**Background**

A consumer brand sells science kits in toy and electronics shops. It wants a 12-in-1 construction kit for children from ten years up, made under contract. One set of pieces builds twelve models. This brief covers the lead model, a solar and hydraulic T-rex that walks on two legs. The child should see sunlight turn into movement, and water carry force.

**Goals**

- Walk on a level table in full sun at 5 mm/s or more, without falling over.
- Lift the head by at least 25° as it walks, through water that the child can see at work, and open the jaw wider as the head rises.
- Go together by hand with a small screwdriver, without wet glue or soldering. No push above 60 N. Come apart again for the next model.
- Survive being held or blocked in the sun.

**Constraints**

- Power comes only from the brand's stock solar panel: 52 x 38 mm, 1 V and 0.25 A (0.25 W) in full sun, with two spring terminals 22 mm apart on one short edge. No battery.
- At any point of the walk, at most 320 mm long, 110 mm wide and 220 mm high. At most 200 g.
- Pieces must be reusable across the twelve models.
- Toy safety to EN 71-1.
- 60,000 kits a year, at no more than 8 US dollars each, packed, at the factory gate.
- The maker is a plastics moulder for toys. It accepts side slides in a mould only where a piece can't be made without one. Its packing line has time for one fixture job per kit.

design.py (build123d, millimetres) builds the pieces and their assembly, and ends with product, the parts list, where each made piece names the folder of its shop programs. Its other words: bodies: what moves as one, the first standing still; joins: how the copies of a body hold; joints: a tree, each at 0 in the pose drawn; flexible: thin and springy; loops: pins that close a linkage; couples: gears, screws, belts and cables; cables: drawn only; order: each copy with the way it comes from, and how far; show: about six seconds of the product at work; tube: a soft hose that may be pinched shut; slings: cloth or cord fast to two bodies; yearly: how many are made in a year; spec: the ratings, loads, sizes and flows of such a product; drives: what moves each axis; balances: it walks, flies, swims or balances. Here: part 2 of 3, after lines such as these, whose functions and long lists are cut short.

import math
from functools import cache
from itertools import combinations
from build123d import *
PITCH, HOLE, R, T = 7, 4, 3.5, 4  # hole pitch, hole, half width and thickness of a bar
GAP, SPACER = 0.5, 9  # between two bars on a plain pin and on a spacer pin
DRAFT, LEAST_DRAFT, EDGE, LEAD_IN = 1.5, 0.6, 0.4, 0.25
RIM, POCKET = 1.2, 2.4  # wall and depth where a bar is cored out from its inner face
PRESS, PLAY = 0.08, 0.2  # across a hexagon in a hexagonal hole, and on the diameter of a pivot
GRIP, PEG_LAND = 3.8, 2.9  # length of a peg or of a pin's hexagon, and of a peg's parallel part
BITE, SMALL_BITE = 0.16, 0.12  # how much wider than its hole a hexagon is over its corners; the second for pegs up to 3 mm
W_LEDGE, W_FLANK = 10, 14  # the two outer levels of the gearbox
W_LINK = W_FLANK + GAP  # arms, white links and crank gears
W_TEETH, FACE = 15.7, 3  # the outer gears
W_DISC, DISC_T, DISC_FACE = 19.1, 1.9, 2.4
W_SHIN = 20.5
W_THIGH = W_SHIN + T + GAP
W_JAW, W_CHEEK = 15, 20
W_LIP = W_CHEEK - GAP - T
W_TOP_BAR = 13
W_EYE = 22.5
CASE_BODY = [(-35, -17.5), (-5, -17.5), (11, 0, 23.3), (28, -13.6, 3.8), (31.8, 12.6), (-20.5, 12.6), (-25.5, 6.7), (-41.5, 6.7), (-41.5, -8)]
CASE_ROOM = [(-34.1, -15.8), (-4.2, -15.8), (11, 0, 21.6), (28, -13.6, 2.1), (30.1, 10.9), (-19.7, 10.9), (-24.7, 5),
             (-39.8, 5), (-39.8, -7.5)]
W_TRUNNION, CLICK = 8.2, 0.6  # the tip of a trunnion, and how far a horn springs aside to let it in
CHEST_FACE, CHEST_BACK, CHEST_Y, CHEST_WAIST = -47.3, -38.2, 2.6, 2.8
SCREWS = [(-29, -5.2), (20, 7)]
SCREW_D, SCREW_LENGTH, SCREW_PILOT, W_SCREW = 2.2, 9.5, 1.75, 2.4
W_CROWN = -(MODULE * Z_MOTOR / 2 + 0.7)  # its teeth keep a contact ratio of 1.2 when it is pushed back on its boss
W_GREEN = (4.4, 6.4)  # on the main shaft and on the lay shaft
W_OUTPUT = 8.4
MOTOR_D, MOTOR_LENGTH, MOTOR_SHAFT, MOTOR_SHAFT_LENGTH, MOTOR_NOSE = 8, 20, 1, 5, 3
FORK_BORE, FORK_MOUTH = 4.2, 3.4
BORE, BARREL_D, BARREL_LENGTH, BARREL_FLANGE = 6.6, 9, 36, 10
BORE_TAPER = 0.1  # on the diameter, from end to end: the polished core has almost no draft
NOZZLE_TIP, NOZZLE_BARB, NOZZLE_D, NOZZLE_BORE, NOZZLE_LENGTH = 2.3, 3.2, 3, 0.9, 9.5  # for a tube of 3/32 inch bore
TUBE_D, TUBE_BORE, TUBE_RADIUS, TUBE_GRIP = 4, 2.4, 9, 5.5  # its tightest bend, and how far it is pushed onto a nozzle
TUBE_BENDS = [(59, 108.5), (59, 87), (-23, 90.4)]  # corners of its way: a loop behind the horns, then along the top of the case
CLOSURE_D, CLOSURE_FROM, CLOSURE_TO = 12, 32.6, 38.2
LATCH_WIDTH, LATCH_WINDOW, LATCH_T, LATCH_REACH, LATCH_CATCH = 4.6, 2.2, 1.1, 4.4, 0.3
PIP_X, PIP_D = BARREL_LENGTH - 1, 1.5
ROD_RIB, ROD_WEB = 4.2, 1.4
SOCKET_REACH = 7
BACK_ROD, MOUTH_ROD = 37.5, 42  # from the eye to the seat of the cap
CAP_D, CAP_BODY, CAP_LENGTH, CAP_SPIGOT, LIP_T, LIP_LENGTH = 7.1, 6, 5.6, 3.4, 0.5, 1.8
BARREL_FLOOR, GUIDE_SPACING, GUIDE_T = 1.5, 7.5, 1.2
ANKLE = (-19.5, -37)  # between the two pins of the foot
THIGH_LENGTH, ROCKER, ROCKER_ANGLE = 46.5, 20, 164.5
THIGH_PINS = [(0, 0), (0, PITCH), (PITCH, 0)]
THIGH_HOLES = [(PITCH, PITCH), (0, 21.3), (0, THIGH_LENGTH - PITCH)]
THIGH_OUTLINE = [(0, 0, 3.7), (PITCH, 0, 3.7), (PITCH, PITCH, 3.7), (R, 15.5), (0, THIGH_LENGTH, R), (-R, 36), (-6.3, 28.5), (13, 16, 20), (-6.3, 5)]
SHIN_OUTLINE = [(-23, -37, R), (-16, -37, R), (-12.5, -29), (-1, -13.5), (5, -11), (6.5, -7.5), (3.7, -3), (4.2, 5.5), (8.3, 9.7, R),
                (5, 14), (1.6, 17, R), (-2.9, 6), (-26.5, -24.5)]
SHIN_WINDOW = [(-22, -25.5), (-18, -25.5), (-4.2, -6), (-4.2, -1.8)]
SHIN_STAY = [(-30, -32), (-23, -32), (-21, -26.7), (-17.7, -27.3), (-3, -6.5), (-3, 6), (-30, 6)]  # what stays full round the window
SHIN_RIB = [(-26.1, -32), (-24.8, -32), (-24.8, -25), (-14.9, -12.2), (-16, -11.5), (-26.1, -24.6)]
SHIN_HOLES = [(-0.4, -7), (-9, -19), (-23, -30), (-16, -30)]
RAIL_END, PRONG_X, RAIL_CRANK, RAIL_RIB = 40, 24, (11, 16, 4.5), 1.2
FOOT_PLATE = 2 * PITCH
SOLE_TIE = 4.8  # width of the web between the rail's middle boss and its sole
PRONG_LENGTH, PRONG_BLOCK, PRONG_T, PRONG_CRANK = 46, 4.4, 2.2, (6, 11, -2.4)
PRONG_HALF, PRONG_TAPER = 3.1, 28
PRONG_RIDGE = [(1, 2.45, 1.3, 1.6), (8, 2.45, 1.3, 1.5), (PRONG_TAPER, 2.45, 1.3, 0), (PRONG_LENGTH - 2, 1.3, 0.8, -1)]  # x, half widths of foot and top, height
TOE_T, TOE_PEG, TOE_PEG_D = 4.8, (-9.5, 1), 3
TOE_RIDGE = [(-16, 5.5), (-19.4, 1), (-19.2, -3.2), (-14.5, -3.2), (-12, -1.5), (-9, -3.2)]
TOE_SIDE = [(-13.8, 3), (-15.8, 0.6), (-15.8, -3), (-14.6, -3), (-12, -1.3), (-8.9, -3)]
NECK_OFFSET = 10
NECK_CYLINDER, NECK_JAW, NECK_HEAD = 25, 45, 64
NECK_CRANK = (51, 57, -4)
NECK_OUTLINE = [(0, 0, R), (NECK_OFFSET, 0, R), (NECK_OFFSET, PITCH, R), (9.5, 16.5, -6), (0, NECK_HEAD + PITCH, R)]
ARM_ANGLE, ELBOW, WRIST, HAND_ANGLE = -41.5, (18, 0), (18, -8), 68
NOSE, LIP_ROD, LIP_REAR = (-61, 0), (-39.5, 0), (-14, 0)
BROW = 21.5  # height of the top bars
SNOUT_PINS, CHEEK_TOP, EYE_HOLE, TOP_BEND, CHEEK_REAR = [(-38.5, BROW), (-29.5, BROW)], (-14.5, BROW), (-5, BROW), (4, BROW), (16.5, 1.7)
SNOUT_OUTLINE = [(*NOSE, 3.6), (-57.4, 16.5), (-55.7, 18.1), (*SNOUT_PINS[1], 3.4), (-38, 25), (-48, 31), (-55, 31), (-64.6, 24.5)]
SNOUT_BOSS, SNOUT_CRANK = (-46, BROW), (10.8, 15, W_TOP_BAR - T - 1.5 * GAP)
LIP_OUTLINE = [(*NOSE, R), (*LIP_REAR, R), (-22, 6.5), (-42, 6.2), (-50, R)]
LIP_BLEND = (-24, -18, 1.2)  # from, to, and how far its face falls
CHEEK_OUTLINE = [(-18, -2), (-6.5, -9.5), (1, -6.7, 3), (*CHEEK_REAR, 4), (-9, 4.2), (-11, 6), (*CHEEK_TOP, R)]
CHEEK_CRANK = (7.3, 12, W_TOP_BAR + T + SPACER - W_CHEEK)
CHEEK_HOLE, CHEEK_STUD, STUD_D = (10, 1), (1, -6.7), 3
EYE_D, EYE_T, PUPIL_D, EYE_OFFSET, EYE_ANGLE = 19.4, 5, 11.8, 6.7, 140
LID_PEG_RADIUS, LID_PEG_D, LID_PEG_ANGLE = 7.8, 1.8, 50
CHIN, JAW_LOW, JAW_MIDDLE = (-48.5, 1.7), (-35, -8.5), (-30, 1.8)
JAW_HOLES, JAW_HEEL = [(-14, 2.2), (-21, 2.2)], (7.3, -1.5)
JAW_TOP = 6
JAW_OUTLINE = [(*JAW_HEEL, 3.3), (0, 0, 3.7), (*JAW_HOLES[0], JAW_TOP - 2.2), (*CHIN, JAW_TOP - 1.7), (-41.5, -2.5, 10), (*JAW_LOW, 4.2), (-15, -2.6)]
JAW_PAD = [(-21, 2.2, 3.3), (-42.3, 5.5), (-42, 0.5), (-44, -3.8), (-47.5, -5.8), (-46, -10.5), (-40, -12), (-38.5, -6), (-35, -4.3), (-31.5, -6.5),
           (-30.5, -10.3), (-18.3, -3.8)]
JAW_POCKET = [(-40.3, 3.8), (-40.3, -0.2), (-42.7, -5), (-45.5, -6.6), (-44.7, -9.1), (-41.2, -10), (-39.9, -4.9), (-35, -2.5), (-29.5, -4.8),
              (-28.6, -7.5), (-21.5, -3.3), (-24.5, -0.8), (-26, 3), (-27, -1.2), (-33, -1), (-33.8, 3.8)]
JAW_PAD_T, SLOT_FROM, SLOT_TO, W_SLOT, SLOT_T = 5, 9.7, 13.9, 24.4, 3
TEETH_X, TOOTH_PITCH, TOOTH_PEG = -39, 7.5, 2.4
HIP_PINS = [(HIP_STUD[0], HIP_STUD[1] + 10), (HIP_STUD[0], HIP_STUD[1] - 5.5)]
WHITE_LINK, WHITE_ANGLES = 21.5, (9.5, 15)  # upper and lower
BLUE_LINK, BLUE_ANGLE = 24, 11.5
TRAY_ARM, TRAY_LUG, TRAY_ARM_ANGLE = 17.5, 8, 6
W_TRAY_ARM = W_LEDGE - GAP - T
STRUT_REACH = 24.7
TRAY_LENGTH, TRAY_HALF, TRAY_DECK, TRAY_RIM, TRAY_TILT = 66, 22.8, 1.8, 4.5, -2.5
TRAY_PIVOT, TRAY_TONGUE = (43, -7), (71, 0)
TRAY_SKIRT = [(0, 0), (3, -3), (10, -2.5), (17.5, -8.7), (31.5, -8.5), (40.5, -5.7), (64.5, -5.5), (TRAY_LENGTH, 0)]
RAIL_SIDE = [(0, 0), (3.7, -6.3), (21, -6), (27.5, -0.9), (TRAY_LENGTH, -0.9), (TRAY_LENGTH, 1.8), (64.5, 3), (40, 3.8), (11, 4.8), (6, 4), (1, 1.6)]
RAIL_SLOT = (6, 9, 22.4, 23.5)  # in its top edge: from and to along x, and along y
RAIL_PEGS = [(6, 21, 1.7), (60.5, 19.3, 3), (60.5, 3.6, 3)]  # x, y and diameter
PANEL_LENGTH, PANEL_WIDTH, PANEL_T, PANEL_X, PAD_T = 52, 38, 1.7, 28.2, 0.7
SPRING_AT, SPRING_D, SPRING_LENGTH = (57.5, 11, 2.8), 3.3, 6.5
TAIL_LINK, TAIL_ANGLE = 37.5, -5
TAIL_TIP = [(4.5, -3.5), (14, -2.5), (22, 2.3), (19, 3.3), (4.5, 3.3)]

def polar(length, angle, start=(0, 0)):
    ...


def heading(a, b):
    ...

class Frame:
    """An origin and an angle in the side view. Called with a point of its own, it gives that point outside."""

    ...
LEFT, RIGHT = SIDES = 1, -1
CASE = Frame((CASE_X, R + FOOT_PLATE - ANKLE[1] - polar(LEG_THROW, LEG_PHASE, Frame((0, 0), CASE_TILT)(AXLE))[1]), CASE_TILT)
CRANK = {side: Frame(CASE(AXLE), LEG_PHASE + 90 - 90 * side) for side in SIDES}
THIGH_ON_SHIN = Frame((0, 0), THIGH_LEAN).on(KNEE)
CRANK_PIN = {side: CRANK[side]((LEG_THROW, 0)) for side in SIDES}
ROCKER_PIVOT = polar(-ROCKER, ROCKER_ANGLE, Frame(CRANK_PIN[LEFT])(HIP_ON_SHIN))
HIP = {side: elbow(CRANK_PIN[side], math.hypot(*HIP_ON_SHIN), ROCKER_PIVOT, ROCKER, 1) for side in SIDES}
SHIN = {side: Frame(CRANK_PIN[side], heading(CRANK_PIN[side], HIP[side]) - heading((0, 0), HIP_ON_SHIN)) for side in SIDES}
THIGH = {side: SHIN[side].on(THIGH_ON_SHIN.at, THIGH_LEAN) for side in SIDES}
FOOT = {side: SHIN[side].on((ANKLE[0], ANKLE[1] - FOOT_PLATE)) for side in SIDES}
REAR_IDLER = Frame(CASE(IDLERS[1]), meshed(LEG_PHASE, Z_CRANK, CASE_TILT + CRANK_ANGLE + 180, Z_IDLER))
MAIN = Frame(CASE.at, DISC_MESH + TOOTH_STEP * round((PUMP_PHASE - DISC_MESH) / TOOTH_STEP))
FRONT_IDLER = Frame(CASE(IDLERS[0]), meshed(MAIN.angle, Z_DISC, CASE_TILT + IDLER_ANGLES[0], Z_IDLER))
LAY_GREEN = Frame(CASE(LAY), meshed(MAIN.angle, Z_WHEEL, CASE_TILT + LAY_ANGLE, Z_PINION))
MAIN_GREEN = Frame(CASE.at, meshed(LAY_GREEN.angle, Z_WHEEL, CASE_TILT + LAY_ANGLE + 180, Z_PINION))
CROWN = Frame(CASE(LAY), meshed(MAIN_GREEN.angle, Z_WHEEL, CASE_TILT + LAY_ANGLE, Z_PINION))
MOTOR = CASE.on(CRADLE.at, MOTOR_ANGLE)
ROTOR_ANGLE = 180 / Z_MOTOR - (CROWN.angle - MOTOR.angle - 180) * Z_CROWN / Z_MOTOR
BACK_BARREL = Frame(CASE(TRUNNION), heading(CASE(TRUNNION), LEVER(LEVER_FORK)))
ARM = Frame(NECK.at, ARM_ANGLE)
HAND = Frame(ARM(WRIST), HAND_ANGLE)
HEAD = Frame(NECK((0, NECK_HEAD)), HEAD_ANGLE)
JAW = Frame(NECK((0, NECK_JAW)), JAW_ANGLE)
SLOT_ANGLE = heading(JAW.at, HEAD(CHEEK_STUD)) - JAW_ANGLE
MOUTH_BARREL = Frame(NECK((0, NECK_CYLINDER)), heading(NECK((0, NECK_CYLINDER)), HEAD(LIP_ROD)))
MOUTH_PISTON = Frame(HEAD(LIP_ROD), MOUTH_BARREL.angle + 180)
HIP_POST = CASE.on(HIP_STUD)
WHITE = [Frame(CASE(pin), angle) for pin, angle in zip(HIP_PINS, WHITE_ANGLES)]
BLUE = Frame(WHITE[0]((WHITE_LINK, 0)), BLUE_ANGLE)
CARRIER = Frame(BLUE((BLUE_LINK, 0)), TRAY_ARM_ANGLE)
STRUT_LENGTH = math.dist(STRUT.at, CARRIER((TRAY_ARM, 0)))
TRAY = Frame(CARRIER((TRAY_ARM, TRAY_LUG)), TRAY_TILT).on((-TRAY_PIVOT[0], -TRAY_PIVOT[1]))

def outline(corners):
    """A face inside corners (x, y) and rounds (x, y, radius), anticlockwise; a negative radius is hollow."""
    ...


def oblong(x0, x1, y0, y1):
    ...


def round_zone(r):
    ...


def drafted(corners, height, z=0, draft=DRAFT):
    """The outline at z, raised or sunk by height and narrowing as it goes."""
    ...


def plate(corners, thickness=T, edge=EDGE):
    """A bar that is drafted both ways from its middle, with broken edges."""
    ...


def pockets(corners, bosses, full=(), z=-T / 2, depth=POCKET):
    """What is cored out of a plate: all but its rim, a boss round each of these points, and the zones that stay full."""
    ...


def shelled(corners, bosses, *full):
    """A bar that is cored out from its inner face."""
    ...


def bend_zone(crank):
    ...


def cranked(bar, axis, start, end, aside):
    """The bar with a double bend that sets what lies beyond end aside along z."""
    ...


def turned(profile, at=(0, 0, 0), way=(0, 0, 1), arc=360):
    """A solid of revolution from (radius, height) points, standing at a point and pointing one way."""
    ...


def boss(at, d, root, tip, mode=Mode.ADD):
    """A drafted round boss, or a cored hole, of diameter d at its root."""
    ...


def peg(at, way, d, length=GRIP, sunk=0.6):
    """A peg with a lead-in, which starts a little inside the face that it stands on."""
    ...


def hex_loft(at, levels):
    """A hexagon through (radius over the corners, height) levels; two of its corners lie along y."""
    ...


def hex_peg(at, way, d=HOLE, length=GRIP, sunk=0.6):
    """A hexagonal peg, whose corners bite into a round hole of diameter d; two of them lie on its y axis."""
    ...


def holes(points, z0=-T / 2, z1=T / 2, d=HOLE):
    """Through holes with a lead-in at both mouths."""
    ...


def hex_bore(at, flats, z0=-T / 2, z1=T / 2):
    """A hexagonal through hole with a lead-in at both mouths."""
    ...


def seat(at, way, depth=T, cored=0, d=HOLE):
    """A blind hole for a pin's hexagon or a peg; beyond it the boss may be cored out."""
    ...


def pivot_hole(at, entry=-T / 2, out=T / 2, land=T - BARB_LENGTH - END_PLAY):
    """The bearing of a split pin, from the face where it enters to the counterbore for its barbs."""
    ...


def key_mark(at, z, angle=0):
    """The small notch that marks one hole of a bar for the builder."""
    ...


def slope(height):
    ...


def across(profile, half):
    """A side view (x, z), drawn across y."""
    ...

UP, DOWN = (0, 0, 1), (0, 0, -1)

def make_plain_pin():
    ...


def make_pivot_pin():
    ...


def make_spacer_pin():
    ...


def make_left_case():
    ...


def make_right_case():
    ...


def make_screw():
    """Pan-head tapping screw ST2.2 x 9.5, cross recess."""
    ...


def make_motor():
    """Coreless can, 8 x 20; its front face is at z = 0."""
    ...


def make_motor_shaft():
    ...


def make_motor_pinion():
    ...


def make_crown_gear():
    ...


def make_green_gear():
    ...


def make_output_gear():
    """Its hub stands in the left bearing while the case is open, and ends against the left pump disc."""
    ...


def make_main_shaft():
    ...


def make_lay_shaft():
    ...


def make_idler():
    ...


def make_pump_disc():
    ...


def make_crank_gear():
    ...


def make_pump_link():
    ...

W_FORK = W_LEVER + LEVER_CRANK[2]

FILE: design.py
def make_lever_tie():
    with BuildPart() as tie:
        add(plate(oblong(-3.2, 3.2, -W_FORK, W_FORK), 4.4))
        for way in SIDES:
            add(hex_peg((0, way * W_FORK, 0), (0, way, 0), length=3.2))
    return tie.part


def barrel_bore():
    """The nozzle's passage and the water room, along x."""
    deep, mouth = (BORE - BORE_TAPER / 2) / 2, (BORE + BORE_TAPER / 2) / 2
    return turned([(NOZZLE_BORE / 2, -NOZZLE_LENGTH - 0.01), (NOZZLE_BORE / 2 + slope(NOZZLE_LENGTH - 2), -1), (deep, BARREL_FLOOR),
                   (mouth, BARREL_LENGTH - 1), (mouth + 0.45, BARREL_LENGTH + 0.01)], way=(1, 0, 0))


def barrel_outside():
    """The nozzle's cone starts inside the tube's bore, and its barb stretches the tube by a third. Two pips on the flange key the closure."""
    r, neck, flange = BARREL_D / 2, NOZZLE_D / 2, BARREL_FLANGE / 2
    add(turned([(NOZZLE_TIP / 2, -NOZZLE_LENGTH), (NOZZLE_BARB / 2, 2 - NOZZLE_LENGTH), (neck, 2.2 - NOZZLE_LENGTH), (neck, TUBE_GRIP - NOZZLE_LENGTH),
                (TUBE_D / 2, TUBE_GRIP - NOZZLE_LENGTH), (TUBE_D / 2, -3.2), (r, 0.2), (r, BARREL_LENGTH - 2), (flange, BARREL_LENGTH - 2), (flange, BARREL_LENGTH)], way=(1, 0, 0)))
    for way in SIDES:
        peg((PIP_X, way * flange, 0), (0, way, 0), PIP_D, CLOSURE_D / 2 + 0.3 - flange)


def make_back_barrel():
    shoulder = W_LEDGE - T - 0.2
    with BuildPart() as barrel:
        barrel_outside()
        for way in SIDES:
            boss((0, 0), 5, 0, way * shoulder)
            peg((0, 0, way * shoulder), (0, 0, way), HOLE - PLAY, W_TRUNNION - shoulder)
        add(barrel_bore(), mode=Mode.SUBTRACT)
    return barrel.part


def make_mouth_barrel():
    with BuildPart() as barrel:
        barrel_outside()
        for way in SIDES:
            boss((0, 0), 6.6, 0, way * (W_LEDGE - GAP))
            add(hex_peg((0, 0, way * (W_LEDGE - GAP)), (0, 0, -way), HOLE - PRESS / 2, T), mode=Mode.SUBTRACT)
        add(barrel_bore(), mode=Mode.SUBTRACT)
    return barrel.part


def closure_room():
    """The groove for the barrel's flange, and the rod's guide"""
    neck, groove, guide = BARREL_D / 2 + 0.05, BARREL_FLANGE / 2 - 0.02, ROD_RIB / 2 + 0.15
    return turned([(neck, CLOSURE_FROM - 1), (neck, BARREL_LENGTH - 2.05), (groove, BARREL_LENGTH - 2.05), (groove, BARREL_LENGTH + 0.05),
                   (guide, BARREL_LENGTH + 0.3), (guide, CLOSURE_TO + 1)], way=(1, 0, 0))


LATCH_X, LATCH_Y = (CLOSURE_FROM + CLOSURE_TO) / 2, CLOSURE_D / 2 + 0.05


def latch_window():
    """The window of a closure's latch, which is open upward."""
    return Solid.make_box(LATCH_WINDOW, 3, LATCH_REACH + 7, Plane((LATCH_X - LATCH_WINDOW / 2, LATCH_Y, -LATCH_REACH)))


def latch_lug(profile):
    """A shape (y, z) as wide as the lug that a latch catches."""
    width = LATCH_WINDOW - 0.3
    return Solid.extrude(Face(Wire.make_polygon([(LATCH_X - width / 2, -y, z) for y, z in profile])), (width, 0, 0))


def make_closure_half():
    """Two of these close round the barrel's flange and guide the rod: the latch of each snaps over the other's lug."""
    r, half_width, top = CLOSURE_D / 2, LATCH_WIDTH / 2, LATCH_REACH - 0.05
    with BuildPart() as half:
        add(turned([(4, CLOSURE_FROM - 0.2), (r - 0.4, CLOSURE_FROM), (r, CLOSURE_FROM + 0.4), (r, CLOSURE_TO - 0.9), (r - 0.7, CLOSURE_TO), (2, CLOSURE_TO + 0.3)], way=(1, 0, 0)))
        split(bisect_by=Plane.XY)
        add(drafted(oblong(LATCH_X - half_width, LATCH_X + half_width, r - 1, LATCH_Y + LATCH_T + 0.05), 1.4, draft=LEAST_DRAFT))
        add(drafted(oblong(LATCH_X - half_width, LATCH_X + half_width, LATCH_Y, LATCH_Y + LATCH_T + 0.05), -LATCH_REACH - 1.2, draft=LEAST_DRAFT))
        add(latch_window(), mode=Mode.SUBTRACT)
        add(latch_lug([(4, 0), (r - 0.1, 0), (LATCH_Y + LATCH_CATCH + 0.05, top - 0.4), (LATCH_Y + LATCH_CATCH + 0.05, top), (4, top)]))
        add(closure_room(), mode=Mode.SUBTRACT)
        boss((PIP_X, 0), PIP_D + 0.15, r + 0.1, 4, Mode.SUBTRACT)
    return half.part


def make_tube():
    """Soft tube, 150 long, about the back barrel's trunnions. Its ends are drawn unstretched on the nozzles."""
    grip = TUBE_GRIP - NOZZLE_LENGTH
    corners = [BACK_BARREL((grip, 0)), BACK_BARREL((-NOZZLE_LENGTH - 4, 0)), *TUBE_BENDS, MOUTH_BARREL((-NOZZLE_LENGTH - 8, 0)), MOUTH_BARREL((grip, 0))]
    with BuildPart() as tube:
        with BuildLine() as route:
            FilletPolyline(*map(BACK_BARREL.inside, corners), radius=TUBE_RADIUS)
        with BuildSketch(Plane.YZ.offset(grip)):
            Circle(TUBE_D / 2)
            Circle(TUBE_BORE / 2, mode=Mode.SUBTRACT)
        sweep(path=route.wire())
    return tube.part


def piston_rod(length):
    """A rod of cross section along x, with two guide flanges and a barbed spigot for the cap."""
    guide, spigot = BORE / 2 - 0.12, CAP_SPIGOT / 2
    with BuildPart() as rod:
        with BuildSketch(Plane.YZ.offset(1.5)):
            Rectangle(ROD_RIB, ROD_WEB)
            Rectangle(ROD_WEB, ROD_RIB)
            Circle(ROD_RIB / 2, mode=Mode.INTERSECT)
        extrude(amount=length - 2)
        for x in (length - GUIDE_SPACING, length):
            add(turned([(1, x - GUIDE_T - 0.3), (guide, x - GUIDE_T), (guide, x - 0.1), (1, x)], way=(1, 0, 0)))
        add(turned([(spigot - 0.35, length - 0.5), (spigot - 0.35, length + 1.2), (spigot, length + 1.2), (spigot, length + 2.5), (spigot - 0.5, length + 3)], way=(1, 0, 0)))
    return rod.part


def make_back_rod():
    neck, end = (FORK_BORE - PLAY) / 2, W_FORK + T + 2.4
    with BuildPart() as rod:
        add(piston_rod(BACK_ROD))
        for way in SIDES:
            add(turned([(2.1, 0), (2.1, W_FORK - 1.6), (2.7, W_FORK - 1.2), (2.7, W_FORK - 0.2), (neck, W_FORK - 0.2), (neck, end - 0.4), (neck - 0.4, end)], way=(0, way, 0)))
    return rod.part


def rod_socket():
    """The hexagonal socket on the mouth rod's head, which other builds of the kit use."""
    return Rot(-90, 0, 0) * Rot(0, 0, 30) * hex_loft((0, 0), [(1.75, SOCKET_REACH - 3), (1.8, SOCKET_REACH + 0.01)])


def make_mouth_rod():
    half = W_LIP - SPACER
    with BuildPart() as rod:
        add(piston_rod(MOUTH_ROD))
        add(plate([(-9, 0, 3.4), (0, 0, 3.4)]))
        with BuildSketch(Plane.XZ):
            RegularPolygon(2.9, 6)
        extrude(amount=-SOCKET_REACH)
        add(rod_socket(), mode=Mode.SUBTRACT)
        for way in SIDES:
            boss((0, 0), 6.6, 0, way * half)
            seat((0, 0, way * half), (0, 0, -way), cored=half - 0.6)
    return rod.part


def make_piston_cap():
    """The piston's seal: a cup that snaps over the rod's spigot, and ahead of it a thin, free lip that the water presses on the bore"""
    r, body, spigot, face = CAP_D / 2, CAP_BODY / 2, CAP_SPIGOT / 2, CAP_LENGTH - LIP_LENGTH
    with BuildPart() as cap:
        add(turned([(body, 0), (body, face - 0.2), (r, CAP_LENGTH - 0.6), (r, CAP_LENGTH - 0.3), (r - 0.2, CAP_LENGTH)]))
        add(turned([(body - LIP_T - 0.2, face), (body - LIP_T + 0.1, face + 0.2), (r - LIP_T, CAP_LENGTH - 0.6), (r - LIP_T, CAP_LENGTH + 0.01)]), mode=Mode.SUBTRACT)
        add(turned([(spigot - 0.1, -0.01), (spigot - 0.35, 0.3), (spigot - 0.35, 1.2), (spigot, 1.2), (spigot, 2.5), (spigot - 0.45, 3.05)]), mode=Mode.SUBTRACT)
    return cap.part


# ================================================================ legs
@cache
def make_left_thigh():
    with BuildPart() as thigh:
        add(shelled(THIGH_OUTLINE, [*THIGH_PINS, *THIGH_HOLES, (0, THIGH_LENGTH)], oblong(-10, 15, -5, THIGH_HOLES[1][1] + 1)))
        holes(THIGH_PINS + THIGH_HOLES)
        pivot_hole((0, THIGH_LENGTH))
        key_mark((0, 0), T / 2, 90)
    return thigh.part


def make_right_thigh():
    return mirror(make_left_thigh(), about=Plane.XY)


ANKLE_PINS = [(ANKLE[0] + way * PITCH / 2, ANKLE[1]) for way in (-1, 1)]


@cache
def make_left_shin():
    pins = [*map(THIGH_ON_SHIN, THIGH_PINS), *SHIN_HOLES, *ANKLE_PINS]
    with BuildPart() as shin:
        add(shelled(SHIN_OUTLINE, [(0, 0), *pins], SHIN_STAY))
        add(drafted(SHIN_RIB, -3, -1))
        with BuildSketch():
            add(outline(SHIN_WINDOW))
        extrude(amount=T / 2 + 0.1, both=True, mode=Mode.SUBTRACT)
        peg((ANKLE[0] + PITCH, ANKLE[1] + 4.3, 0), (1, 0, 0), 3.6, 3.5, 1)
        holes(pins)
        pivot_hole((0, 0))
    return shin.part


def make_right_shin():
    return mirror(make_left_shin(), about=Plane.XY)


def make_rocker():
    with BuildPart() as rocker:
        add(plate([(0, 0, 3.9), (ROCKER, 0, R)]))
        add(plate(oblong(ROCKER - 1.5, ROCKER + 1.5, -5.3, 5.3), 3))
        add(drafted(oblong(3.4, 10.4, -2.3, 2.3), -POCKET, T / 2 + 0.1), mode=Mode.SUBTRACT)
        holes([(ROCKER - 6.5, 0), (ROCKER, 0)])
        pivot_hole((0, 0))
    return rocker.part


def make_foot_rail():
    half, (start, end, aside) = PITCH / 2, RAIL_CRANK
    shape = [(-RAIL_END, 0, R), (RAIL_END, 0, R), (PITCH, R), (half, FOOT_PLATE, R), (-half, FOOT_PLATE, R), (-PITCH, R)]
    middle = [(0, 1.2), *((x, y) for x in (-half, half) for y in (PITCH, FOOT_PLATE))]
    seats = [oblong(*sorted((way * (start - RIM), way * (PRONG_X + PITCH))), -PITCH, PITCH) for way in SIDES]
    tie = oblong(-SOLE_TIE / 2, SOLE_TIE / 2, -R, 0)
    with BuildPart() as rail:
        add(cranked(cranked(shelled(shape, [*middle, (-RAIL_END, 0), (RAIL_END, 0)], *seats, tie), Axis.X, start, end, aside), Axis.X, -start, -end, aside))
        add(drafted(oblong(0.5 - start, start - 0.5, -RAIL_RIB / 2, RAIL_RIB / 2), -POCKET, POCKET - T / 2 + 0.1))
        holes(middle)
        for way in SIDES:
            holes([(way * (PRONG_X + x), 0) for x in (-half, half)], aside - T / 2, aside + T / 2)
            pivot_hole((way * RAIL_END, 0), aside + T / 2, aside - T / 2)
            key_mark((way * (PRONG_X - half), 0), aside + T / 2, 90 + 90 * way)
    return rail.part


def make_front_prong():
    """A ridged blade that lies on the floor and reaches past the middle plane, so that the robot stands on one foot."""
    start, end, aside = PRONG_CRANK
    blade = [(1, -PRONG_HALF), (PRONG_TAPER, -PRONG_HALF), (PRONG_LENGTH - 2, 0, 2), (PRONG_TAPER, PRONG_HALF), (1, PRONG_HALF)]
    with BuildPart() as prong:
        add(plate(oblong(0, PRONG_BLOCK, 1 - PITCH, PITCH - 1), 2 * R))
        add(cranked(plate(blade, PRONG_T), Axis.X, *PRONG_CRANK))
        loft([Face(Wire.make_polygon([(x, -foot, -1.9), (x, foot, -1.9), (x, top, z), (x, -top, z)])) for x, foot, top, z in PRONG_RIDGE], ruled=True)
        add(drafted(oblong(1, end + 1, -2.6, 2.6), -R) & across([(0, -T), (0, 0), (start, 0), (end, aside), (end, -T)], PITCH))
        for way in SIDES:
            add(hex_peg((0, way * PITCH / 2, 0), (-1, 0, 0)))
    return prong.part


def make_rear_prong():
    with BuildPart() as prong:
        add(make_front_prong())
        for way in SIDES:
            add(hex_loft((PRONG_BLOCK / 2, way * PITCH / 2), [(1.8, R - 0.5), (1.72, R + 3.8), (1.3, R + 4.2)]))
    return prong.part


def toe_sections(heel_ridge, heel_side, levels):
    """Sections at the given heights, in turn the side and the ridge of a toe."""
    return [outline(TOE_RIDGE + heel_ridge if k % 2 else TOE_SIDE + heel_side).translate((0, 0, z)) for k, z in enumerate(levels)]


@cache
def make_left_outer_toe():
    with BuildPart() as toe:
        loft(toe_sections([(2, -3.2), (3.5, -2), (3.5, 3), (-4, 7)], [(1.9, -3), (3.3, -1.9), (3.3, 2.7), (-3.5, 4.6)], (-TOE_T / 2, 0, TOE_T / 2)), ruled=True)
        holes([(0, 0)], -TOE_T / 2, TOE_T / 2)
        seat((*TOE_PEG, -TOE_T / 2), UP, 3, d=TOE_PEG_D)
    return toe.part


def make_right_outer_toe():
    return mirror(make_left_outer_toe(), about=Plane.XY)


@cache
def make_left_twin_toe():
    level = Plane((0, TOE_PEG[1], 0), x_dir=(1, 0, 0), z_dir=(0, 1, 0))
    with BuildPart() as toes:
        loft(toe_sections([(-4, -3.2), (-4, 7)], [(-4, -3), (-4, 4.6)], [(k - 2) * (TOE_T / 2 + 0.05) for k in range(5)]), ruled=True)
        add(level.location * plate(oblong(-22, -4.6, -TOE_T, TOE_T), 14, 0), mode=Mode.INTERSECT)
        add(level.location * drafted(oblong(-14, -6.2, -3.2, 3.2), 6, -4.5), mode=Mode.SUBTRACT)
        add(hex_peg((*TOE_PEG, TOE_T), UP, TOE_PEG_D, 2.8))
    return toes.part


def make_right_twin_toe():
    return mirror(make_left_twin_toe(), about=Plane.XY)


# ================================================================ neck and arms
@cache
def make_left_neck():
    top, high = NECK_CRANK[2], [(0, NECK_HEAD), (0, NECK_HEAD + PITCH)]
    low = [*((x, y) for x in (0, NECK_OFFSET) for y in (0, PITCH)), (0, NECK_CYLINDER - PITCH), (0, NECK_JAW)]
    with BuildPart() as neck:
        add(cranked(shelled(NECK_OUTLINE, [*low, (0, NECK_CYLINDER), *high], bend_zone(NECK_CRANK)), Axis.Y, *NECK_CRANK))
        holes(low)
        pivot_hole((0, NECK_CYLINDER))
        holes(high, top - T / 2, top + T / 2)
    return neck.part


def make_right_neck():
    return mirror(make_left_neck(), about=Plane.XY)


def make_chest_block():
    """The knob on the front of the gearbox; the two case halves close round its waist."""
    outer, inner = CASE_BODY[-1][0] - 0.1, CASE_ROOM[-1][0] + 0.1
    with BuildPart() as block:
        add(plate(oblong(CHEST_FACE, outer, -3, 3), 2 * R))
        add(plate(oblong(outer - 0.5, inner + 0.5, -CHEST_WAIST / 2, CHEST_WAIST / 2), T, 0))
        add(plate(oblong(inner, CHEST_BACK, -2.1, 2.1), 2 * R, 0))
        for way in SIDES:
            add(drafted(oblong(CHEST_FACE + 1.5, outer - 1.5, -1.5, 1.5), -way * 2.7, way * R), mode=Mode.SUBTRACT)
    return block.part


@cache
def make_left_arm():
    with BuildPart() as arm:
        add(shelled([(0, 0, R), (ELBOW[0] - R, -R), (*WRIST, R), (*ELBOW, R)], [(0, 0), (PITCH, 0), ELBOW, WRIST]))
        add(plate(oblong(-0.5, 2.5, 2, 5.3), 3))
        boss(ELBOW, 6.2, 0, 6.5)
        holes([(0, 0), (PITCH, 0), WRIST])
        add(turned([(2.04, -T / 2 - 0.1), (2, 0), (2.1, 6.6)], ELBOW), mode=Mode.SUBTRACT)
    return arm.part


def make_right_arm():
    return mirror(make_left_arm(), about=Plane.XY)


# ================================================================ head; its bars are drawn about the head's hinge
@cache
def make_left_snout():
    top = SNOUT_CRANK[2]
    with BuildPart() as snout:
        add(cranked(shelled(SNOUT_OUTLINE, [NOSE, (NOSE[0], PITCH), (NOSE[0], BROW), SNOUT_BOSS, *SNOUT_PINS], bend_zone(SNOUT_CRANK)), Axis.Y, *SNOUT_CRANK))
        pivot_hole(NOSE, T / 2, -T / 2)
        holes([(NOSE[0], PITCH)])
        holes([(NOSE[0], BROW), *SNOUT_PINS], top - T / 2, top + T / 2)
        boss(SNOUT_BOSS, 6.2, top, top + 11)
        boss(SNOUT_BOSS, HOLE, top + 11.1, top, Mode.SUBTRACT)
    return snout.part


def make_right_snout():
    return mirror(make_left_snout(), about=Plane.XY)


W_NOSE = GAP / 2 + T


@cache
def make_left_lip():
    inner, (start, end, fall) = W_NOSE + SPACER - W_LIP - T / 2, LIP_BLEND
    with BuildPart() as lip:
        add(shelled(LIP_OUTLINE, [NOSE, (NOSE[0] + PITCH, 0), LIP_ROD, LIP_REAR], oblong(start, 0, -PITCH, PITCH)))
        # The outer face rolls inward where the bar goes behind the cheek
        with BuildSketch(Plane.XZ):
            with BuildLine():
                RadiusArc((start, T / 2), (end, T / 2 - fall), ((end - start) ** 2 + fall**2) / (2 * fall))
                Polyline((end, T / 2 - fall), (0, T / 2 - fall), (0, T), (start, T), (start, T / 2))
            make_face()
        extrude(amount=PITCH, both=True, mode=Mode.SUBTRACT)
        boss(LIP_REAR, 6.1, 0, T / 2)
        boss(NOSE, 6.1, 0, inner)
        peg((LIP_REAR[0] - 5.5, -R, 0), (0, -1, 0), 3.6, 4)
        add(turned([(2 + LEAD_IN, inner - 0.01), (2, inner + LEAD_IN), (2, 0), (2.04, T / 2 + 0.01)], NOSE), mode=Mode.SUBTRACT)
        holes([(NOSE[0] + PITCH, 0), LIP_REAR])
        pivot_hole(LIP_ROD)
        key_mark(NOSE, T / 2)
    return lip.part


def make_right_lip():
    return mirror(make_left_lip(), about=Plane.XY)


@cache
def make_left_top_bar():
    fall = heading(TOP_BEND, CHEEK_REAR)
    inner_corner = polar(R / math.cos(math.radians(fall / 2)), fall / 2 - 90, TOP_BEND)
    pad, row = W_CHEEK - GAP - W_TOP_BAR - T / 2, [*SNOUT_PINS, CHEEK_TOP, EYE_HOLE, TOP_BEND]
    with BuildPart() as bar:
        add(shelled([(*SNOUT_PINS[0], R), inner_corner, (*CHEEK_REAR, R), (*TOP_BEND, R)], [*row, CHEEK_REAR]))
        peg(polar(R, fall + 90, polar(-6, fall, CHEEK_REAR)), (*polar(1, fall + 90), 0), 3.6, 4.5)
        holes(row)
        boss(CHEEK_REAR, 6.1, 0, pad)
        add(turned([(2.04, -T / 2 - 0.01), (2, 0), (2, pad - LEAD_IN), (2 + LEAD_IN, pad + 0.01)], CHEEK_REAR), mode=Mode.SUBTRACT)
    return bar.part


def make_right_top_bar():
    return mirror(make_left_top_bar(), about=Plane.XY)


W_NECK_TOP = W_LEDGE + T + NECK_CRANK[2]
CHEEK_HUB = W_NECK_TOP + GAP - W_CHEEK - T / 2


@cache
def make_left_cheek():
    top = CHEEK_CRANK[2]
    with BuildPart() as cheek:
        add(cranked(shelled(CHEEK_OUTLINE, [LIP_REAR, CHEEK_HOLE, CHEEK_TOP, CHEEK_REAR], bend_zone(CHEEK_CRANK), round_zone(3.9)), Axis.Y, *CHEEK_CRANK))
        boss((0, 0), 7.4, 0, CHEEK_HUB)
        pivot_hole((0, 0), CHEEK_HUB, T / 2)
        holes([LIP_REAR, CHEEK_HOLE])
        pivot_hole(CHEEK_TOP, top - T / 2, top + T / 2)
        boss(CHEEK_REAR, 7.2, T / 4, 3.5)
        holes([CHEEK_REAR])
        boss(CHEEK_REAR, 5.2, 3.6, 1.7, Mode.SUBTRACT)
        peg((*CHEEK_STUD, T / 2), UP, STUD_D, 3.4)
    return cheek.part


def make_right_cheek():
    return mirror(make_left_cheek(), about=Plane.XY)


LID_PEGS = [polar(LID_PEG_RADIUS, way * LID_PEG_ANGLE) for way in SIDES]
EYE_FLOOR = 1.8


def make_eye_ring():
    r, stalk = EYE_D / 2, W_TOP_BAR + T - W_EYE
    with BuildPart() as ring:
        add(turned([(r, 0), (r - 0.1, EYE_T - 0.5), (r - 0.6, EYE_T)]))
        add(turned([(PUPIL_D / 2 + 0.1, EYE_FLOOR), (PUPIL_D / 2 + 0.15, 3.3), (8.3, EYE_T + 0.01)]), mode=Mode.SUBTRACT)
        boss((EYE_OFFSET, 0), 5, 0.5, stalk)
        add(hex_peg((EYE_OFFSET, 0, stalk), DOWN))
        holes([(0, 0)], 0, EYE_FLOOR, 3)
        add([turned([(LID_PEG_D / 2, 1.5), (LID_PEG_D / 2, EYE_T + 1)], at) for at in LID_PEGS], mode=Mode.SUBTRACT)
    return ring.part


def make_pupil():
    with BuildPart() as pupil:
        with BuildSketch(Plane.XZ):
            with BuildLine():
                Polyline((0, 3.1), (0, 0), (PUPIL_D / 2, 0), (PUPIL_D / 2, 0.9))
                TangentArc((0, 3.1), (PUPIL_D / 2, 0.9), tangent=(1, 0))
            make_face()
        revolve(axis=Axis.Z)
        add(hex_peg((0, 0, 0), DOWN, 3, 2.2))
    return pupil.part


def make_eyelid():
    """A half hood; z = 0 is the underside of its face."""
    r = EYE_D / 2
    with BuildPart() as lid:
        add(turned([(r + 1.2, -EYE_T - 0.5), (r + 1.35, 0), (r + 1.3, 1), (r + 0.8, 1.5)]))
        add(turned([(r + 0.2, -EYE_T - 0.6), (r + 0.05, 0)]), mode=Mode.SUBTRACT)
        add(across([(1.2, 0), (1.3, 2), (-15, 2), (-15, -6), (1.6, -6)], 15), mode=Mode.SUBTRACT)
        for at in LID_PEGS:
            add(hex_peg(at, DOWN, LID_PEG_D, 3))
    return lid.part


# ================================================================ jaw
JAW_HUB, SLOT_Z = W_LINK - W_JAW - T / 2, W_SLOT - W_JAW - T / 2
TOOTH_PEGS = [TEETH_X - TOOTH_PITCH, TEETH_X + TOOTH_PITCH]


def under_slot_arm(top):
    """The room under the jaw's slotted arm, up to this height."""
    return Rot(0, 0, SLOT_ANGLE) * Solid.make_box(SLOT_TO + 5, 7.2, top + 6, Plane((0, -3.6, -6)))


def jaw_pocket():
    return drafted(JAW_POCKET, T + JAW_PAD_T - 1.5, -T / 2 - 0.1)

@cache
def make_left_jaw():
    along, top = Rot(0, 0, SLOT_ANGLE), SLOT_Z + SLOT_T
    with BuildPart() as jaw:
        add(plate(JAW_OUTLINE))
        add(drafted(JAW_PAD, JAW_PAD_T + 1, T / 2 - 1))
        add(jaw_pocket(), mode=Mode.SUBTRACT)
        holes([CHIN, JAW_LOW, JAW_HOLES[0], JAW_HEEL])
        for at in (JAW_MIDDLE, JAW_HOLES[1]):
            add(turned([(2.04, -T / 2 - 0.1), (2, 0), (2.12, T / 2 + JAW_PAD_T + 0.1)], at), mode=Mode.SUBTRACT)
        for x in TOOTH_PEGS:
            add(hex_peg((x, JAW_TOP, 0), (0, 1, 0), TOOTH_PEG, 3))
        # The hub rises to the arm whose slot takes the cheek's stud
        add(under_slot_arm(top), mode=Mode.SUBTRACT)
        add(along * Rot(0, 0, -90) * turned([(3.35, JAW_HUB), (3.52, SLOT_Z + SLOT_T / 2)], arc=180))
        add(along * Rot(0, 0, 90) * turned([(3.35, JAW_HUB), (3.68, 0), (3.53, SLOT_Z + SLOT_T / 2)], arc=180))
        add(along * Pos(0, 0, SLOT_Z + SLOT_T / 2) * plate([(0, 0, 3.5), (SLOT_TO, 0, 3.3)], SLOT_T))
        with BuildSketch(Plane.XY.offset(SLOT_Z)):
            SlotCenterPoint(polar((SLOT_FROM + SLOT_TO) / 2, SLOT_ANGLE), polar(SLOT_TO, SLOT_ANGLE), STUD_D + PLAY)
        extrude(amount=SLOT_T, mode=Mode.SUBTRACT)
        pivot_hole((0, 0), JAW_HUB, top)
    return jaw.part


def make_right_jaw():
    return mirror(make_left_jaw(), about=Plane.XY)


W_TONGUE = W_JAW - T
TONGUE_HOLE, TONGUE_BOSS = (-37, -1.5), GAP / 2 - W_TONGUE - T / 2


@cache
def make_left_tongue():
    """Half of the yellow frame that joins the two jaw plates."""
    with BuildPart() as tongue:
        add(shelled([(*CHIN, 3.6), (*JAW_LOW, 3.4), (*JAW_MIDDLE, 3.6)], [CHIN, JAW_MIDDLE, TONGUE_HOLE]))
        holes([TONGUE_HOLE])
        for at in (CHIN, JAW_LOW):
            add(hex_peg((*at, T / 2), UP, length=3.4))
        for at in (CHIN, JAW_MIDDLE):
            boss(at, 6.3, 0, TONGUE_BOSS)
            seat((*at, TONGUE_BOSS), UP, cored=-TONGUE_BOSS - 0.2)
    return tongue.part


def make_right_tongue():
    return mirror(make_left_tongue(), about=Plane.XY)


TOOTH_BAR_T = 3


def make_tooth_bar():
    end = TOOTH_PITCH + 3.6
    with BuildPart() as bar:
        add(plate(oblong(-end, end, -2.8, 2.8), TOOTH_BAR_T))
        for x in (-TOOTH_PITCH, 0, TOOTH_PITCH):
            add(drafted(oblong(x - 3.2, x + 3.2, -2.35, 2.35), 4.4, 1, 13))
        peg((end, 0, 0), (1, 0, 0), 3, 3.5)
        for way in SIDES:
            peg((end - 2, way * 2.8, 0), (0, way, 0), 2.9, 3)
            seat((way * TOOTH_PITCH, 0, -TOOTH_BAR_T / 2), UP, 3.3, d=TOOTH_PEG)
    return bar.part


# ================================================================ tail
@cache
def make_left_hip_post():
    upper, lower = (HIP_POST.inside(CASE(pin)) for pin in HIP_PINS)
    pivot = HIP_POST.inside(ROCKER_PIVOT)
    top, pad = (pivot[0] - 1, pivot[1] + PITCH + 0.5), W_SHIN - GAP - W_LEDGE - T / 2
    with BuildPart() as post:
        shape = [(*lower, R), (R, upper[1] - 1), (*pivot, R), (*top, R), (pivot[0] - 3.7, pivot[1] + 1.3), (*upper, R)]
        add(shelled(shape, [lower, (0, 0), upper, pivot, top]))
        add(plate(oblong(top[0] - 1.7, top[0] + 1.7, top[1] + 2.5, top[1] + 5.8), 3))
        holes([lower, upper, top])
        # A hexagon keeps the rocker's pull from turning the post on its stud
        add(hex_bore((0, 0), (HOLE + BITE - PRESS) * math.sqrt(3) / 2), mode=Mode.SUBTRACT)
        boss(pivot, 6.1, 0, pad)
        seat((*pivot, pad), DOWN, cored=pad)
    return post.part


def make_right_hip_post():
    return mirror(make_left_hip_post(), about=Plane.XY)


def make_white_link():
    row = [(0, 0), (WHITE_LINK - PITCH, 0), (WHITE_LINK, 0)]
    with BuildPart() as link:
        add(shelled([(0, 0, R), (WHITE_LINK + 2.5, -2.5, 1), (WHITE_LINK + 2.5, 2.5, 1)], row))
        holes(row)
        for way in SIDES:
            peg((8, way * R, 0), (0, way, 0), 2.2, 1.6)
    return link.part


def make_blue_link():
    """Its rear eye is an octagon."""
    row = [(0, 0), (BLUE_LINK / 2, 0), (BLUE_LINK, 0)]
    eye = [polar(R / math.cos(math.pi / 8), 45 * k + 22.5, row[2]) for k in range(-3, 3)]
    shape = [(0, 0, R), (BLUE_LINK - 4.5, -R), (BLUE_LINK - 2.5, -2.5), *eye, (BLUE_LINK - 2.5, 2.5), (BLUE_LINK - 4.5, R)]
    with BuildPart() as link:
        add([plate(shape), plate(oblong(BLUE_LINK / 2 - 5, BLUE_LINK / 2 + 1, -4.7, 4.7), 3)])
        add(pockets(shape, row), mode=Mode.SUBTRACT)
        holes(row)
        boss((BLUE_LINK, 0), 5.2, T / 2 + 0.1, T / 2 - 0.5, Mode.SUBTRACT)
    return link.part


@cache
def make_left_tray_arm():
    row = [(0, 0), (PITCH, 0), (TRAY_ARM, 0), (TRAY_ARM, TRAY_LUG)]
    with BuildPart() as arm:
        add(shelled([(0, 0, R), (TRAY_ARM, 0, R), (TRAY_ARM, TRAY_LUG, R), (TRAY_ARM - R, R)], row))
        holes(row)
    return arm.part


def make_right_tray_arm():
    return mirror(make_left_tray_arm(), about=Plane.XY)


def make_strut():
    """The bent blue strut under the tray, with a cross shaft at each end."""
    ends = [(0, 0), (STRUT_LENGTH, 0)]
    shape = [(0, 0, R), (13, -8.5, 3.8), (STRUT_LENGTH, 0, R), (22, -1.2), (13, -4)]
    with BuildPart() as strut:
        add(plate(shape, 4.4))
        for way in SIDES:
            add(drafted(oblong(-5, 4.5, -8, 5), -way * 1.1, way * 2.3) + drafted(oblong(STRUT_LENGTH - 4.5, STRUT_LENGTH + 5, -8, 5), -way * 1.1, way * 2.3), mode=Mode.SUBTRACT)
            add(pockets(shape, ends, [oblong(-5, 5.7, -9, 5), oblong(STRUT_LENGTH - 5.7, STRUT_LENGTH + 5, -9, 5)], way * 2.2, -way * 1.3), mode=Mode.SUBTRACT)
            for at, shoulder in zip(ends, (W_LINK, W_TRAY_ARM)):
                add(turned([(2.5, 0), (2.2, shoulder)], at, (0, 0, way)))
                add(hex_peg((*at, way * shoulder), (0, 0, way)))
            add(turned([(1.5, W_LINK + GRIP), (1.35, STRUT_REACH)], way=(0, 0, way)))
    return strut.part


def tray_window():
    """The opening in the tray's deck through which the mould reaches the pegs under it."""
    x, z = TRAY_PIVOT
    return drafted(oblong(x - 2.95, x + 2.95, -11, 11), z - TRAY_DECK - 0.1, TRAY_DECK + 0.1, 1)


def make_tray():
    (px, pz), (sx, sy, sz) = TRAY_PIVOT, SPRING_AT
    plan = oblong(0, TRAY_LENGTH, -TRAY_HALF, TRAY_HALF)
    with BuildPart() as tray:
        # Skirt, and the deck with its rim
        add(drafted(plan, -10))
        add(across(TRAY_SKIRT, TRAY_HALF + 1), mode=Mode.INTERSECT)
        add(drafted(oblong(4.5, TRAY_LENGTH + 5, 1.7 - TRAY_HALF, TRAY_HALF - 1.7), 10, -10, 1), mode=Mode.SUBTRACT)
        add(drafted(plan, TRAY_RIM))
        add(drafted(oblong(PANEL_X - PANEL_LENGTH / 2 - 0.3, PANEL_X + PANEL_LENGTH / 2 + 0.3, -PANEL_WIDTH / 2 - 0.3, PANEL_WIDTH / 2 + 0.3), TRAY_DECK - TRAY_RIM, TRAY_RIM), mode=Mode.SUBTRACT)
        add(drafted(oblong(-1.8, 1, -5, 5), 2))
        for way in SIDES:
            add(drafted(oblong(sx - 4, sx + 2.6, way * sy - 3.8, way * sy + 3.8), sz - SPRING_D / 2 - 0.1 - TRAY_RIM, TRAY_RIM), mode=Mode.SUBTRACT)
            add(drafted(oblong(sx - 1.5, TRAY_LENGTH + 1, way * sy - 1.5, way * sy + 1.5), -TRAY_RIM, TRAY_RIM), mode=Mode.SUBTRACT)
            for x, y, d in RAIL_PEGS:
                seat((x, way * y, TRAY_RIM), DOWN, 3, d=d)
            # Pegs and feet that other builds of the kit use
            for x in (43.5, 43.5 + PITCH):
                peg((x, way * TRAY_HALF, 0), (0, way, 0), 3.8, 4.5)
            for x, half, depth in ((35, 1.8, 9.5), (46.5, 2.7, 7.3), (56.5, 2.3, 10)):
                add(drafted(oblong(x - half, x + half, way * 20.8 - 1.7, way * 20.8 + 1.7), -depth))
        # The leg whose pegs carry the tray
        add(tray_window(), mode=Mode.SUBTRACT)
        loft([outline(oblong(px - a, px + a, -b, b)).translate((0, 0, z)) for a, b, z in ((3.4, 1.5, TRAY_DECK), (3.1, 1.8, pz), (2.4, 1.6, pz - 2.8))], ruled=True)
        for way in SIDES:
            add(turned([(2.35, 0), (2.35, W_TRAY_ARM)], (px, 0, pz), (0, way, 0)))
            add(hex_peg((px, way * W_TRAY_ARM, pz), (0, way, 0)))
            add(hex_peg((TRAY_TONGUE[0], way * T / 2, 0), (0, way, 0), length=3.4))
        add(across([(TRAY_LENGTH - 3, 0), (TRAY_LENGTH - 2, -2.5), (TRAY_TONGUE[0] + 1.5, -2.5), (TRAY_TONGUE[0] + 3, 0), (TRAY_TONGUE[0] + 1.5, 2.5), (TRAY_LENGTH - 2, 2.5)], T / 2))
    return tray.part


@cache
def make_right_panel_rail():
    """The yellow edge that holds the panel down and covers one spring; z = 0 is the tray's rim."""
    sx, sy, _ = SPRING_AT
    inner, outer, cover = PANEL_WIDTH / 2 + 0.4, TRAY_HALF + 1.7, PANEL_X + PANEL_LENGTH / 2 - 0.6
    with BuildPart() as rail:
        add([drafted(oblong(-1, TRAY_LENGTH + 1, inner, outer), 6), drafted(oblong(-1, TRAY_LENGTH + 1, TRAY_HALF + 0.1, outer), -7, draft=1)])
        add(across(RAIL_SIDE, outer + 1), mode=Mode.INTERSECT)
        add(Solid.extrude(Face(Wire.make_polygon([(-2, inner - 1, 0.4), (-2, inner + 3.5, 6.2), (-2, inner - 1, 6.2)])), (cover + 2, 0, 0)), mode=Mode.SUBTRACT)
        add(drafted([(cover, 0.8), (TRAY_LENGTH - 0.1, 0.8), (TRAY_LENGTH - 0.1, sy - 1.5), (sx, sy - 1.5), (sx, sy + 1.5), (TRAY_LENGTH - 0.1, sy + 1.5),
                     (TRAY_LENGTH - 0.1, inner + 2), (cover, inner + 2)], 2.6, draft=10))
        add(drafted(oblong(*RAIL_SLOT), -3, 5.5), mode=Mode.SUBTRACT)
        for x, y, d in RAIL_PEGS:
            add(hex_peg((x, y, 0), DOWN, d, 2.8))
    return rail.part


def make_left_panel_rail():
    return mirror(make_right_panel_rail(), about=Plane.XZ)


def make_foam_pad():
    with BuildPart() as pad:
        Box(30, 10, PAD_T, align=(Align.CENTER, Align.CENTER, Align.MIN))
    return pad.part


def make_panel_board():
    with BuildPart() as board:
        Box(PANEL_LENGTH, PANEL_WIDTH, PANEL_T, align=(Align.CENTER, Align.CENTER, Align.MIN))
    return board.part


def make_cell_field():
    with BuildPart() as field:
        Box(PANEL_LENGTH / 2 - 1.6, PANEL_WIDTH - 1.4, 0.25, align=(Align.CENTER, Align.CENTER, Align.MIN))
    return field.part


def make_terminal_spring():
    reach = SPRING_AT[0] - PANEL_X - PANEL_LENGTH / 2
    with BuildPart() as spring:
        with BuildSketch(Plane.XZ):
            Circle(SPRING_D / 2)
            with Locations((-reach / 2, 0.3)):
                Rectangle(reach, 0.5)
            Circle(SPRING_D / 2 - 0.4, mode=Mode.SUBTRACT)
        extrude(amount=SPRING_LENGTH / 2, both=True)
        with Locations((1, 0, 0)):
            Box(4.2, 0.28, 4, mode=Mode.SUBTRACT)
    return spring.part


TERMINAL_END = 10


def make_ring_terminal():
    with BuildPart() as terminal:
        with BuildSketch(Plane.XZ):
            with Locations((1.2, 0)):
                Circle(2.1)
            with Locations((4, 0)):
                Rectangle(3, 1.6)
            with Locations((1.2, 0)):
                Circle(1.2, mode=Mode.SUBTRACT)
        extrude(amount=0.15, both=True)
        add(turned([(0.6, 4.6), (1, 5.4), (1, TERMINAL_END)], way=(1, 0, 0)))
    return terminal.part


TAIL_T, TAIL_BOSS = 3.5, 4.8


def make_tail_link():
    with BuildPart() as link:
        add(plate([(0, 0, 3.3), (TAIL_LINK, 0, R)], TAIL_T))
        add(drafted(oblong(22, 33, -2.1, 2.1), -2.3, TAIL_T / 2 + 0.1), mode=Mode.SUBTRACT)
        holes([(0, 0)], -TAIL_T / 2, TAIL_T / 2)
        boss((TAIL_LINK, 0), 6, 0, TAIL_BOSS)
        add(turned([(2 + LEAD_IN, -TAIL_T / 2 - 0.01), (2, LEAD_IN - TAIL_T / 2), (2, TAIL_T / 2), (1.4, TAIL_T / 2), (1.3, TAIL_BOSS + 0.1)], (TAIL_LINK, 0)), mode=Mode.SUBTRACT)
        boss((TAIL_LINK / 2, 0), 4.6, 0, 5.2)
        boss((TAIL_LINK / 2, 0), 2.5, 5.3, 0.5, Mode.SUBTRACT)
    return link.part


def make_tail_tip():
    with BuildPart() as tip:
        add([plate([(0, 0, 3), (6, -2.5), (6, 2.5)]), plate(TAIL_TIP, 8)])
        for way in SIDES:
            add(drafted([(6, -2), (13.5, -1.1), (18.3, 1.8), (6, 1.8)], -way * 3.2, way * 4.1), mode=Mode.SUBTRACT)
            add(hex_peg((0, 0, way * T / 2), (0, 0, way), length=3.3))
    return tip.part


# ================================================================ where the pieces stand
def flank(side, frame, w):
    """The place of a left or a right piece whose z = 0 lies w from the middle plane."""
    return Pos(frame.at[0], -side * w, frame.at[1]) * Rot(90, 0, 0) * Rot(0, 0, frame.angle)


def either(side, frame, w):
    """The same for a piece that serves both sides: on the right it is turned over about its x axis."""
    return flank(side, frame, w) * Rot(90 - 90 * side, 0, 0)


def upright(frame, y=0):
    """The place of a piece that is drawn with z up and y across the robot."""
    return Pos(frame.at[0], y, frame.at[1]) * Rot(0, -frame.angle, 0)


def pin_place(side, at, w, outward):
    """A pin whose first hexagon sits behind the face at w, and which points outward (1) or inward (-1)."""
    return flank(side, at if isinstance(at, Frame) else Frame(at, 25), w) * Rot(90 - 90 * side * outward, 0, 0)


HANDED = ["case", "lever", "thigh", "shin", "outer toe", "twin toe", "neck", "arm", "snout", "lip", "top bar", "cheek", "jaw", "tongue",
          "hip post", "tray arm", "panel rail"]
HAND_NAME = {LEFT: "Left", RIGHT: "Right"}


def copy(piece, side, pair=0):
    """The name of a piece's copy on one side; pair counts on where a side has several."""
    if piece in HANDED:
        return f"{HAND_NAME[side]} {piece}-{pair + 1}"
    return f"{piece.capitalize()}-{2 * pair + 1 + (side == RIGHT)}"


CLAW = {side: [FOOT[side].on((-PITCH / 2, PITCH)), HAND] for side in SIDES}
W_CLAW = [W_THIGH + T + GAP, W_LINK + T + GAP]
W_RAIL = W_THIGH + RAIL_CRANK[2]
W_BROW = W_TOP_BAR + T


def pins(side):
    """The pins of one side by kind. Each has its place, the face w that its first hexagon enters, its way, and the two pieces that it joins."""
    def on(piece, pair=0):
        return copy(piece, side, pair)

    plain = {
        **{f"knee {k}": (THIGH[side](at), W_SHIN + T, 1, on("shin"), on("thigh")) for k, at in enumerate(THIGH_PINS)},
        **{f"ankle {k}": (SHIN[side](at), W_SHIN + T, 1, on("shin"), on("foot rail")) for k, at in enumerate(ANKLE_PINS)},
        "toe": (CLAW[side][0].at, W_THIGH + T, 1, on("foot rail"), on("outer toe")),
        "shoulder": (ARM.at, W_FLANK, 1, on("neck"), on("arm")),
        "wrist": (HAND.at, W_LINK + T, 1, on("arm"), on("outer toe", 1)),
        **{f"snout {k}": (HEAD(at), W_TOP_BAR - GAP, 1, on("snout"), on("top bar")) for k, at in enumerate(SNOUT_PINS)},
        "lip": (HEAD(LIP_REAR), W_CHEEK - GAP, 1, on("lip"), on("cheek")),
        "nape": (HEAD(CHEEK_REAR), W_CHEEK - GAP, 1, on("top bar"), on("cheek")),
        **{f"hip {k}": (WHITE[k].at, W_FLANK, 1, on("hip post"), on("white link", k)) for k in (0, 1)},
        "blue link": (BLUE.at, W_FLANK, 1, on("blue link"), on("white link")),
        "tray arm": (CARRIER.at, W_LEDGE - GAP, 1, on("tray arm"), on("blue link")),
    }
    pivot = {
        "axle": (CRANK[side].at, W_FLANK, 1, on("case"), on("crank gear")),
        "crank": (CRANK_PIN[side], W_SHIN - GAP, 1, on("crank gear"), on("shin")),
        "rocker": (ROCKER_PIVOT, W_SHIN - GAP, 1, on("hip post"), on("rocker")),
        "hip": (HIP[side], W_SHIN + T, 1, on("rocker"), on("thigh")),
        "barrel": (MOUTH_BARREL, W_LEDGE - GAP, 1, "Mouth barrel-1", on("neck")),
        "head": (HEAD.at, W_NECK_TOP, 1, on("neck"), on("cheek")),
        "jaw": (JAW.at, W_FLANK, 1, on("neck"), on("jaw")),
    }
    spacer = {
        "nose": (HEAD(NOSE), W_NOSE + SPACER, -1, on("lip"), on("snout")),
        "brow": (HEAD(CHEEK_TOP), W_BROW, 1, on("top bar"), on("cheek")),
        "rod": (MOUTH_PISTON.at, W_LIP - SPACER, 1, "Mouth rod-1", on("lip")),
        **{f"foot {k}": (FOOT[side]((x, 0)), W_RAIL + T + SPACER, -1, None, on("foot rail")) for k, x in enumerate((-RAIL_END, RAIL_END))},
    }
    if side == LEFT:  # the pins on the middle plane, and the guide of the leads
        plain["nose"] = (HEAD((NOSE[0], PITCH)), GAP / 2, -1, on("snout"), copy("snout", RIGHT))
        plain |= {f"chin {k}": (JAW(at), GAP / 2, -1, on("tongue"), copy("tongue", RIGHT)) for k, at in enumerate((CHIN, JAW_MIDDLE))}
        spacer["guide"] = (BLUE((BLUE_LINK / 2, 0)), W_FLANK, 1, on("blue link"), None)
    return {"Plain pin": plain, "Pivot pin": pivot, "Spacer pin": spacer}


PINS = {kind: {(key, side): row for side in SIDES for key, row in pins(side)[kind].items()} for kind in pins(LEFT)}


def pin_places(kind):
    return [pin_place(side, *row[:3]) for (_, side), row in PINS[kind].items()]


def pin_names(kind, side, *keys):
    """The copies of one side whose keys begin with one of these."""
    return [f"{kind} pin-{k + 1}" for k, (key, s) in enumerate(PINS[f"{kind} pin"]) if s == side and key.startswith(keys)]


ALONG = Rot(0, 90, 0)
ACROSS = Rot(0, 0, 90)
PANEL_Z = TRAY_DECK + PAD_T

if __name__ == "__main__":
    plain_pin, pivot_pin, spacer_pin = make_plain_pin(), make_pivot_pin(), make_spacer_pin()
    screw, green_gear, idler, pump_disc, crank_gear = make_screw(), make_green_gear(), make_idler(), make_pump_disc(), make_crank_gear()
    pump_link, closure_half, piston_cap = make_pump_link(), make_closure_half(), make_piston_cap()
    rocker, foot_rail, front_prong, rear_prong = make_rocker(), make_foot_rail(), make_front_prong(), make_rear_prong()
    outer_toe = {LEFT: make_left_outer_toe(), RIGHT: make_right_outer_toe()}
    twin_toe = {LEFT: make_left_twin_toe(), RIGHT: make_right_twin_toe()}
    eye_ring, pupil, eyelid, tooth_bar = make_eye_ring(), make_pupil(), make_eyelid(), make_tooth_bar()
    white_link, blue_link, tail_link = make_white_link(), make_blue_link(), make_tail_link()
    foam_pad, cell_field, spring, terminal = make_foam_pad(), make_cell_field(), make_terminal_spring(), make_ring_terminal()
    motor, tray, mid = upright(MOTOR) * ALONG * ACROSS, upright(TRAY), T / 2
    springs = [tray * Pos(SPRING_AT[0], -side * SPRING_AT[1], SPRING_AT[2]) for side in SIDES]
    assembly = Compound(children=[
        flank(LEFT, CASE, W_LEDGE) * make_left_case(),  # Left case-1
        flank(RIGHT, CASE, W_LEDGE) * make_right_case(),  # Right case-1
        *[either(RIGHT, CASE.on(at), W_SCREW) * screw for at in SCREWS],  # Screw
        motor * make_motor(),  # Motor-1
        motor * make_motor_shaft(),  # Motor shaft-1
        motor * Pos(0, 0, MOTOR_SHAFT_LENGTH - 2.9) * Rot(0, 0, ROTOR_ANGLE) * make_motor_pinion(),  # Motor pinion-1
        flank(LEFT, CROWN, W_CROWN) * make_crown_gear(),  # Crown gear-1
        *[flank(LEFT, frame, w) * green_gear for frame, w in zip((MAIN_GREEN, LAY_GREEN), W_GREEN)],  # Green gear
        flank(LEFT, MAIN, W_OUTPUT) * make_output_gear(),  # Output gear-1
        flank(LEFT, MAIN, 0) * make_main_shaft(),  # Main shaft-1
        flank(LEFT, CROWN, 0) * make_lay_shaft(),  # Lay shaft-1
        *[either(side, frame, W_TEETH) * idler for frame in (FRONT_IDLER, REAR_IDLER) for side in SIDES],  # Idler
        *[either(side, MAIN, W_DISC) * pump_disc for side in SIDES],  # Pump disc
        *[either(side, CRANK[side], W_TEETH) * crank_gear for side in SIDES],  # Crank gear
